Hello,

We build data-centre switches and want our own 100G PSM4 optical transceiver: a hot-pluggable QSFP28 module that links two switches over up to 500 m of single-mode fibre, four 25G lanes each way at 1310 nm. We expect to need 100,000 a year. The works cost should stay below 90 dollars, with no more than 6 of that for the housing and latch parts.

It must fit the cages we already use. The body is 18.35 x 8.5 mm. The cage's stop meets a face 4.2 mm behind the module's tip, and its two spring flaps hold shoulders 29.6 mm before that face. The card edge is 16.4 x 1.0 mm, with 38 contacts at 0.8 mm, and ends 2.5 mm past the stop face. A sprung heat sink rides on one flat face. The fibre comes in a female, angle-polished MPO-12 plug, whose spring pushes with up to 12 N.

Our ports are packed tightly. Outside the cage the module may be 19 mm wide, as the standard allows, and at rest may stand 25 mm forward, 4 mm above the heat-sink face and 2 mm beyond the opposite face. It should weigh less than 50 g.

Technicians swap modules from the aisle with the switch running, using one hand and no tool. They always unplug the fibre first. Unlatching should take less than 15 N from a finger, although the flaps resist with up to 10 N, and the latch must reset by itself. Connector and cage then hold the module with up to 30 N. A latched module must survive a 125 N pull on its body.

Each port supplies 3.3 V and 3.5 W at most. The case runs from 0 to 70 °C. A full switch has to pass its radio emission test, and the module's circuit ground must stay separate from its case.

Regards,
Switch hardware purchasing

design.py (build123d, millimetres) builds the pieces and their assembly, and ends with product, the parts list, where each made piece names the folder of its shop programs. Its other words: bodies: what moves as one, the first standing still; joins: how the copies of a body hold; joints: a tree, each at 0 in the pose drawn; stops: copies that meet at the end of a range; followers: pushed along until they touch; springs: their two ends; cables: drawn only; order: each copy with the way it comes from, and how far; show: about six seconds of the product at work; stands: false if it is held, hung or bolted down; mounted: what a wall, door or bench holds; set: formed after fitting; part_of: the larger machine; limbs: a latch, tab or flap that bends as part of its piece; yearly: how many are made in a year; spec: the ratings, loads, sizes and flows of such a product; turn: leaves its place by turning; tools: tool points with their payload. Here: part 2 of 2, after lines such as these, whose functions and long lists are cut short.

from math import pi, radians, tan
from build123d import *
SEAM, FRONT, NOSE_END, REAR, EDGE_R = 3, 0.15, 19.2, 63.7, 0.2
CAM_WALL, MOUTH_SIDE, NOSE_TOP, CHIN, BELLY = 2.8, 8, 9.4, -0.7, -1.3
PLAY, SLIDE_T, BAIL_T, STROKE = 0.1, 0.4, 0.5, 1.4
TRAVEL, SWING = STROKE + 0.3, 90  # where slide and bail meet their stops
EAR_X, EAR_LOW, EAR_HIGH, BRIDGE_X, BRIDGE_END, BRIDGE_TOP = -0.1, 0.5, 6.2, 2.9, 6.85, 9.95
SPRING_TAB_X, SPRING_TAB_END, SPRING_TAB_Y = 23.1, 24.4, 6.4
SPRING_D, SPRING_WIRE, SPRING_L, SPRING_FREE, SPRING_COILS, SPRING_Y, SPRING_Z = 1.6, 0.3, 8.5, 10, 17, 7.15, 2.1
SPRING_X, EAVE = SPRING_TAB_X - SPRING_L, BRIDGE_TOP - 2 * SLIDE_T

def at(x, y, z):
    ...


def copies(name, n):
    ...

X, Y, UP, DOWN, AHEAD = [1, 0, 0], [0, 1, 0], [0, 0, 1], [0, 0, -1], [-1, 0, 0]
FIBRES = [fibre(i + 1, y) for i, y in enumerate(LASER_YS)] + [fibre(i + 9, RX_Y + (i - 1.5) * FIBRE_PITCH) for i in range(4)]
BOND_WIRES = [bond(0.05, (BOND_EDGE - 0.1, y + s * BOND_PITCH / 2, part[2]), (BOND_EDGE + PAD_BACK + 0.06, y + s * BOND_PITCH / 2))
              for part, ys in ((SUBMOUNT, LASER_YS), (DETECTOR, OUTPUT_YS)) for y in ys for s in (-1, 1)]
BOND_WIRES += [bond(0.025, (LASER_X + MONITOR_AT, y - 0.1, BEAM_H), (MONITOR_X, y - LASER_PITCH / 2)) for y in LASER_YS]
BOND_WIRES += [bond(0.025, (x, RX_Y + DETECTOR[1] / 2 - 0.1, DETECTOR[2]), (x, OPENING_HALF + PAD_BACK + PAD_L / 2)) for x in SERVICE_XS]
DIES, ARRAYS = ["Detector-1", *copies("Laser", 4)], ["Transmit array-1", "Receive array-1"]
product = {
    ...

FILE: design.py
    "stops": [{"joint": "release", "at": TRAVEL, "between": ["Release slide-1", "Cover-1"]}, {"joint": "bail", "at": SWING, "between": ["Bail-1", "Base-1"]}],
    "springs": [{"copy": f"Return spring-{i + 1}", "from": ["shell", at(SPRING_X, s * SPRING_Y, SPRING_Z)], "to": ["slide", at(SPRING_TAB_X, s * SPRING_Y, SPRING_Z)]} for i, s in enumerate((-1, 1))],
    "cables": FIBRES + BOND_WIRES,

    "order": [
        {"put": ["Cover-1"]},
        {"put": ["Carrier pad-1"], "from": DOWN, "travel": 8},
        {"group": "port", "steps": [{"put": ["MT ferrule-1"]}, {"put": copies("Guide pin", 2), "from": X, "travel": 12}, {"put": ["Pin keeper-1"], "from": DOWN, "travel": 4},
                                    {"put": ["EMI gasket-1"], "from": AHEAD, "travel": 5}, {"put": ["MPO receptacle-1"], "from": AHEAD, "travel": 5}]},
        {"put": ["@port"], "from": DOWN, "travel": 8},
        {"group": "engine", "steps": [
            {"put": ["Circuit board-1"]}, {"put": ["Transmit chip-1", "Receive chip-1"], "from": DOWN, "travel": 4}, {"put": ["Optical carrier-1"], "from": UP, "travel": 4},
            # the fibres are fixed first; each lens is then aligned, lit, afloat on its glue
            *[{"put": [c], "from": DOWN, "travel": 4} for c in DIES + ARRAYS + copies("Isolator", 4) + copies("Lens", 4) + ["Optics lid-1"]]]},
        {"put": ["@engine"], "from": DOWN, "travel": 8},  # the fibres already join it to the port, and both go in together
        {"group": "latch", "steps": [{"put": ["Bail-1"]}, {"put": ["Grip-1"], "from": DOWN, "travel": 3}, {"put": ["Release slide-1"], "from": UP, "travel": 10},
                                     {"put": ["Rivet-1"], "from": [0, -1, 0], "travel": 3}, {"put": ["Rivet-2"], "from": Y, "travel": 3}]},
        {"put": ["@latch"], "turn": {"at": at(BRIDGE_END, 0, BRIDGE_TOP - SLIDE_T), "axis": Y, "angle": 14}, "from": AHEAD, "travel": 42},  # its tabs pass under the open cover, unsprung
        {"put": copies("Return spring", 2), "from": DOWN, "travel": 5},
        {"group": "lower", "steps": [{"put": ["Base-1"]}, {"put": ["Thermal pad-1", *copies("Seam gasket", 2)], "from": UP, "travel": 5}]},
        {"put": ["@lower"], "turn": {"at": at(FRONT, 0, CHIN), "axis": Y, "angle": 9}, "path": [[2.6, 0, 0], [0, 0, -10]]},  # its chin is tucked under the grip, and it swings shut
        {"put": copies("Screw", 2), "from": UP, "travel": 10},
        {"put": copies("Nose screw", 2), "from": DOWN, "travel": 10},
        {"put": ["Label-1"], "from": UP, "travel": 3}],
    "show": [{"move": {"bail": angle}, "seconds": 1.5} for angle in (90, 0, 90, 0)],
    "stands": False, "mounted": ["Base-1"], "part_of": "network switch",
    "spec": {"mates": [["Base-1", "QSFP module"], ["MPO receptacle-1", "MPO adapter"], ["MT ferrule-1", "MT ferrule"]],
             "swap": {"pull": AHEAD, "grip": "Grip-1", "release": "bail", "tools": False},
             "work": [{"drive": "bail", "by": "finger", "out": "release", "travel": STROKE, "newtons": 10}],  # reached at 90 degrees
             "loads": [{"joint": "release", "newtons": 30}, {"on": "Cover-1", "newtons": 125, "way": AHEAD}, {"on": "MT ferrule-1", "newtons": 12, "way": X}],
             "volts": 3.3, "watts": 3.5, "grams": 43, "size": [72.8, 19, 13.4]},
}
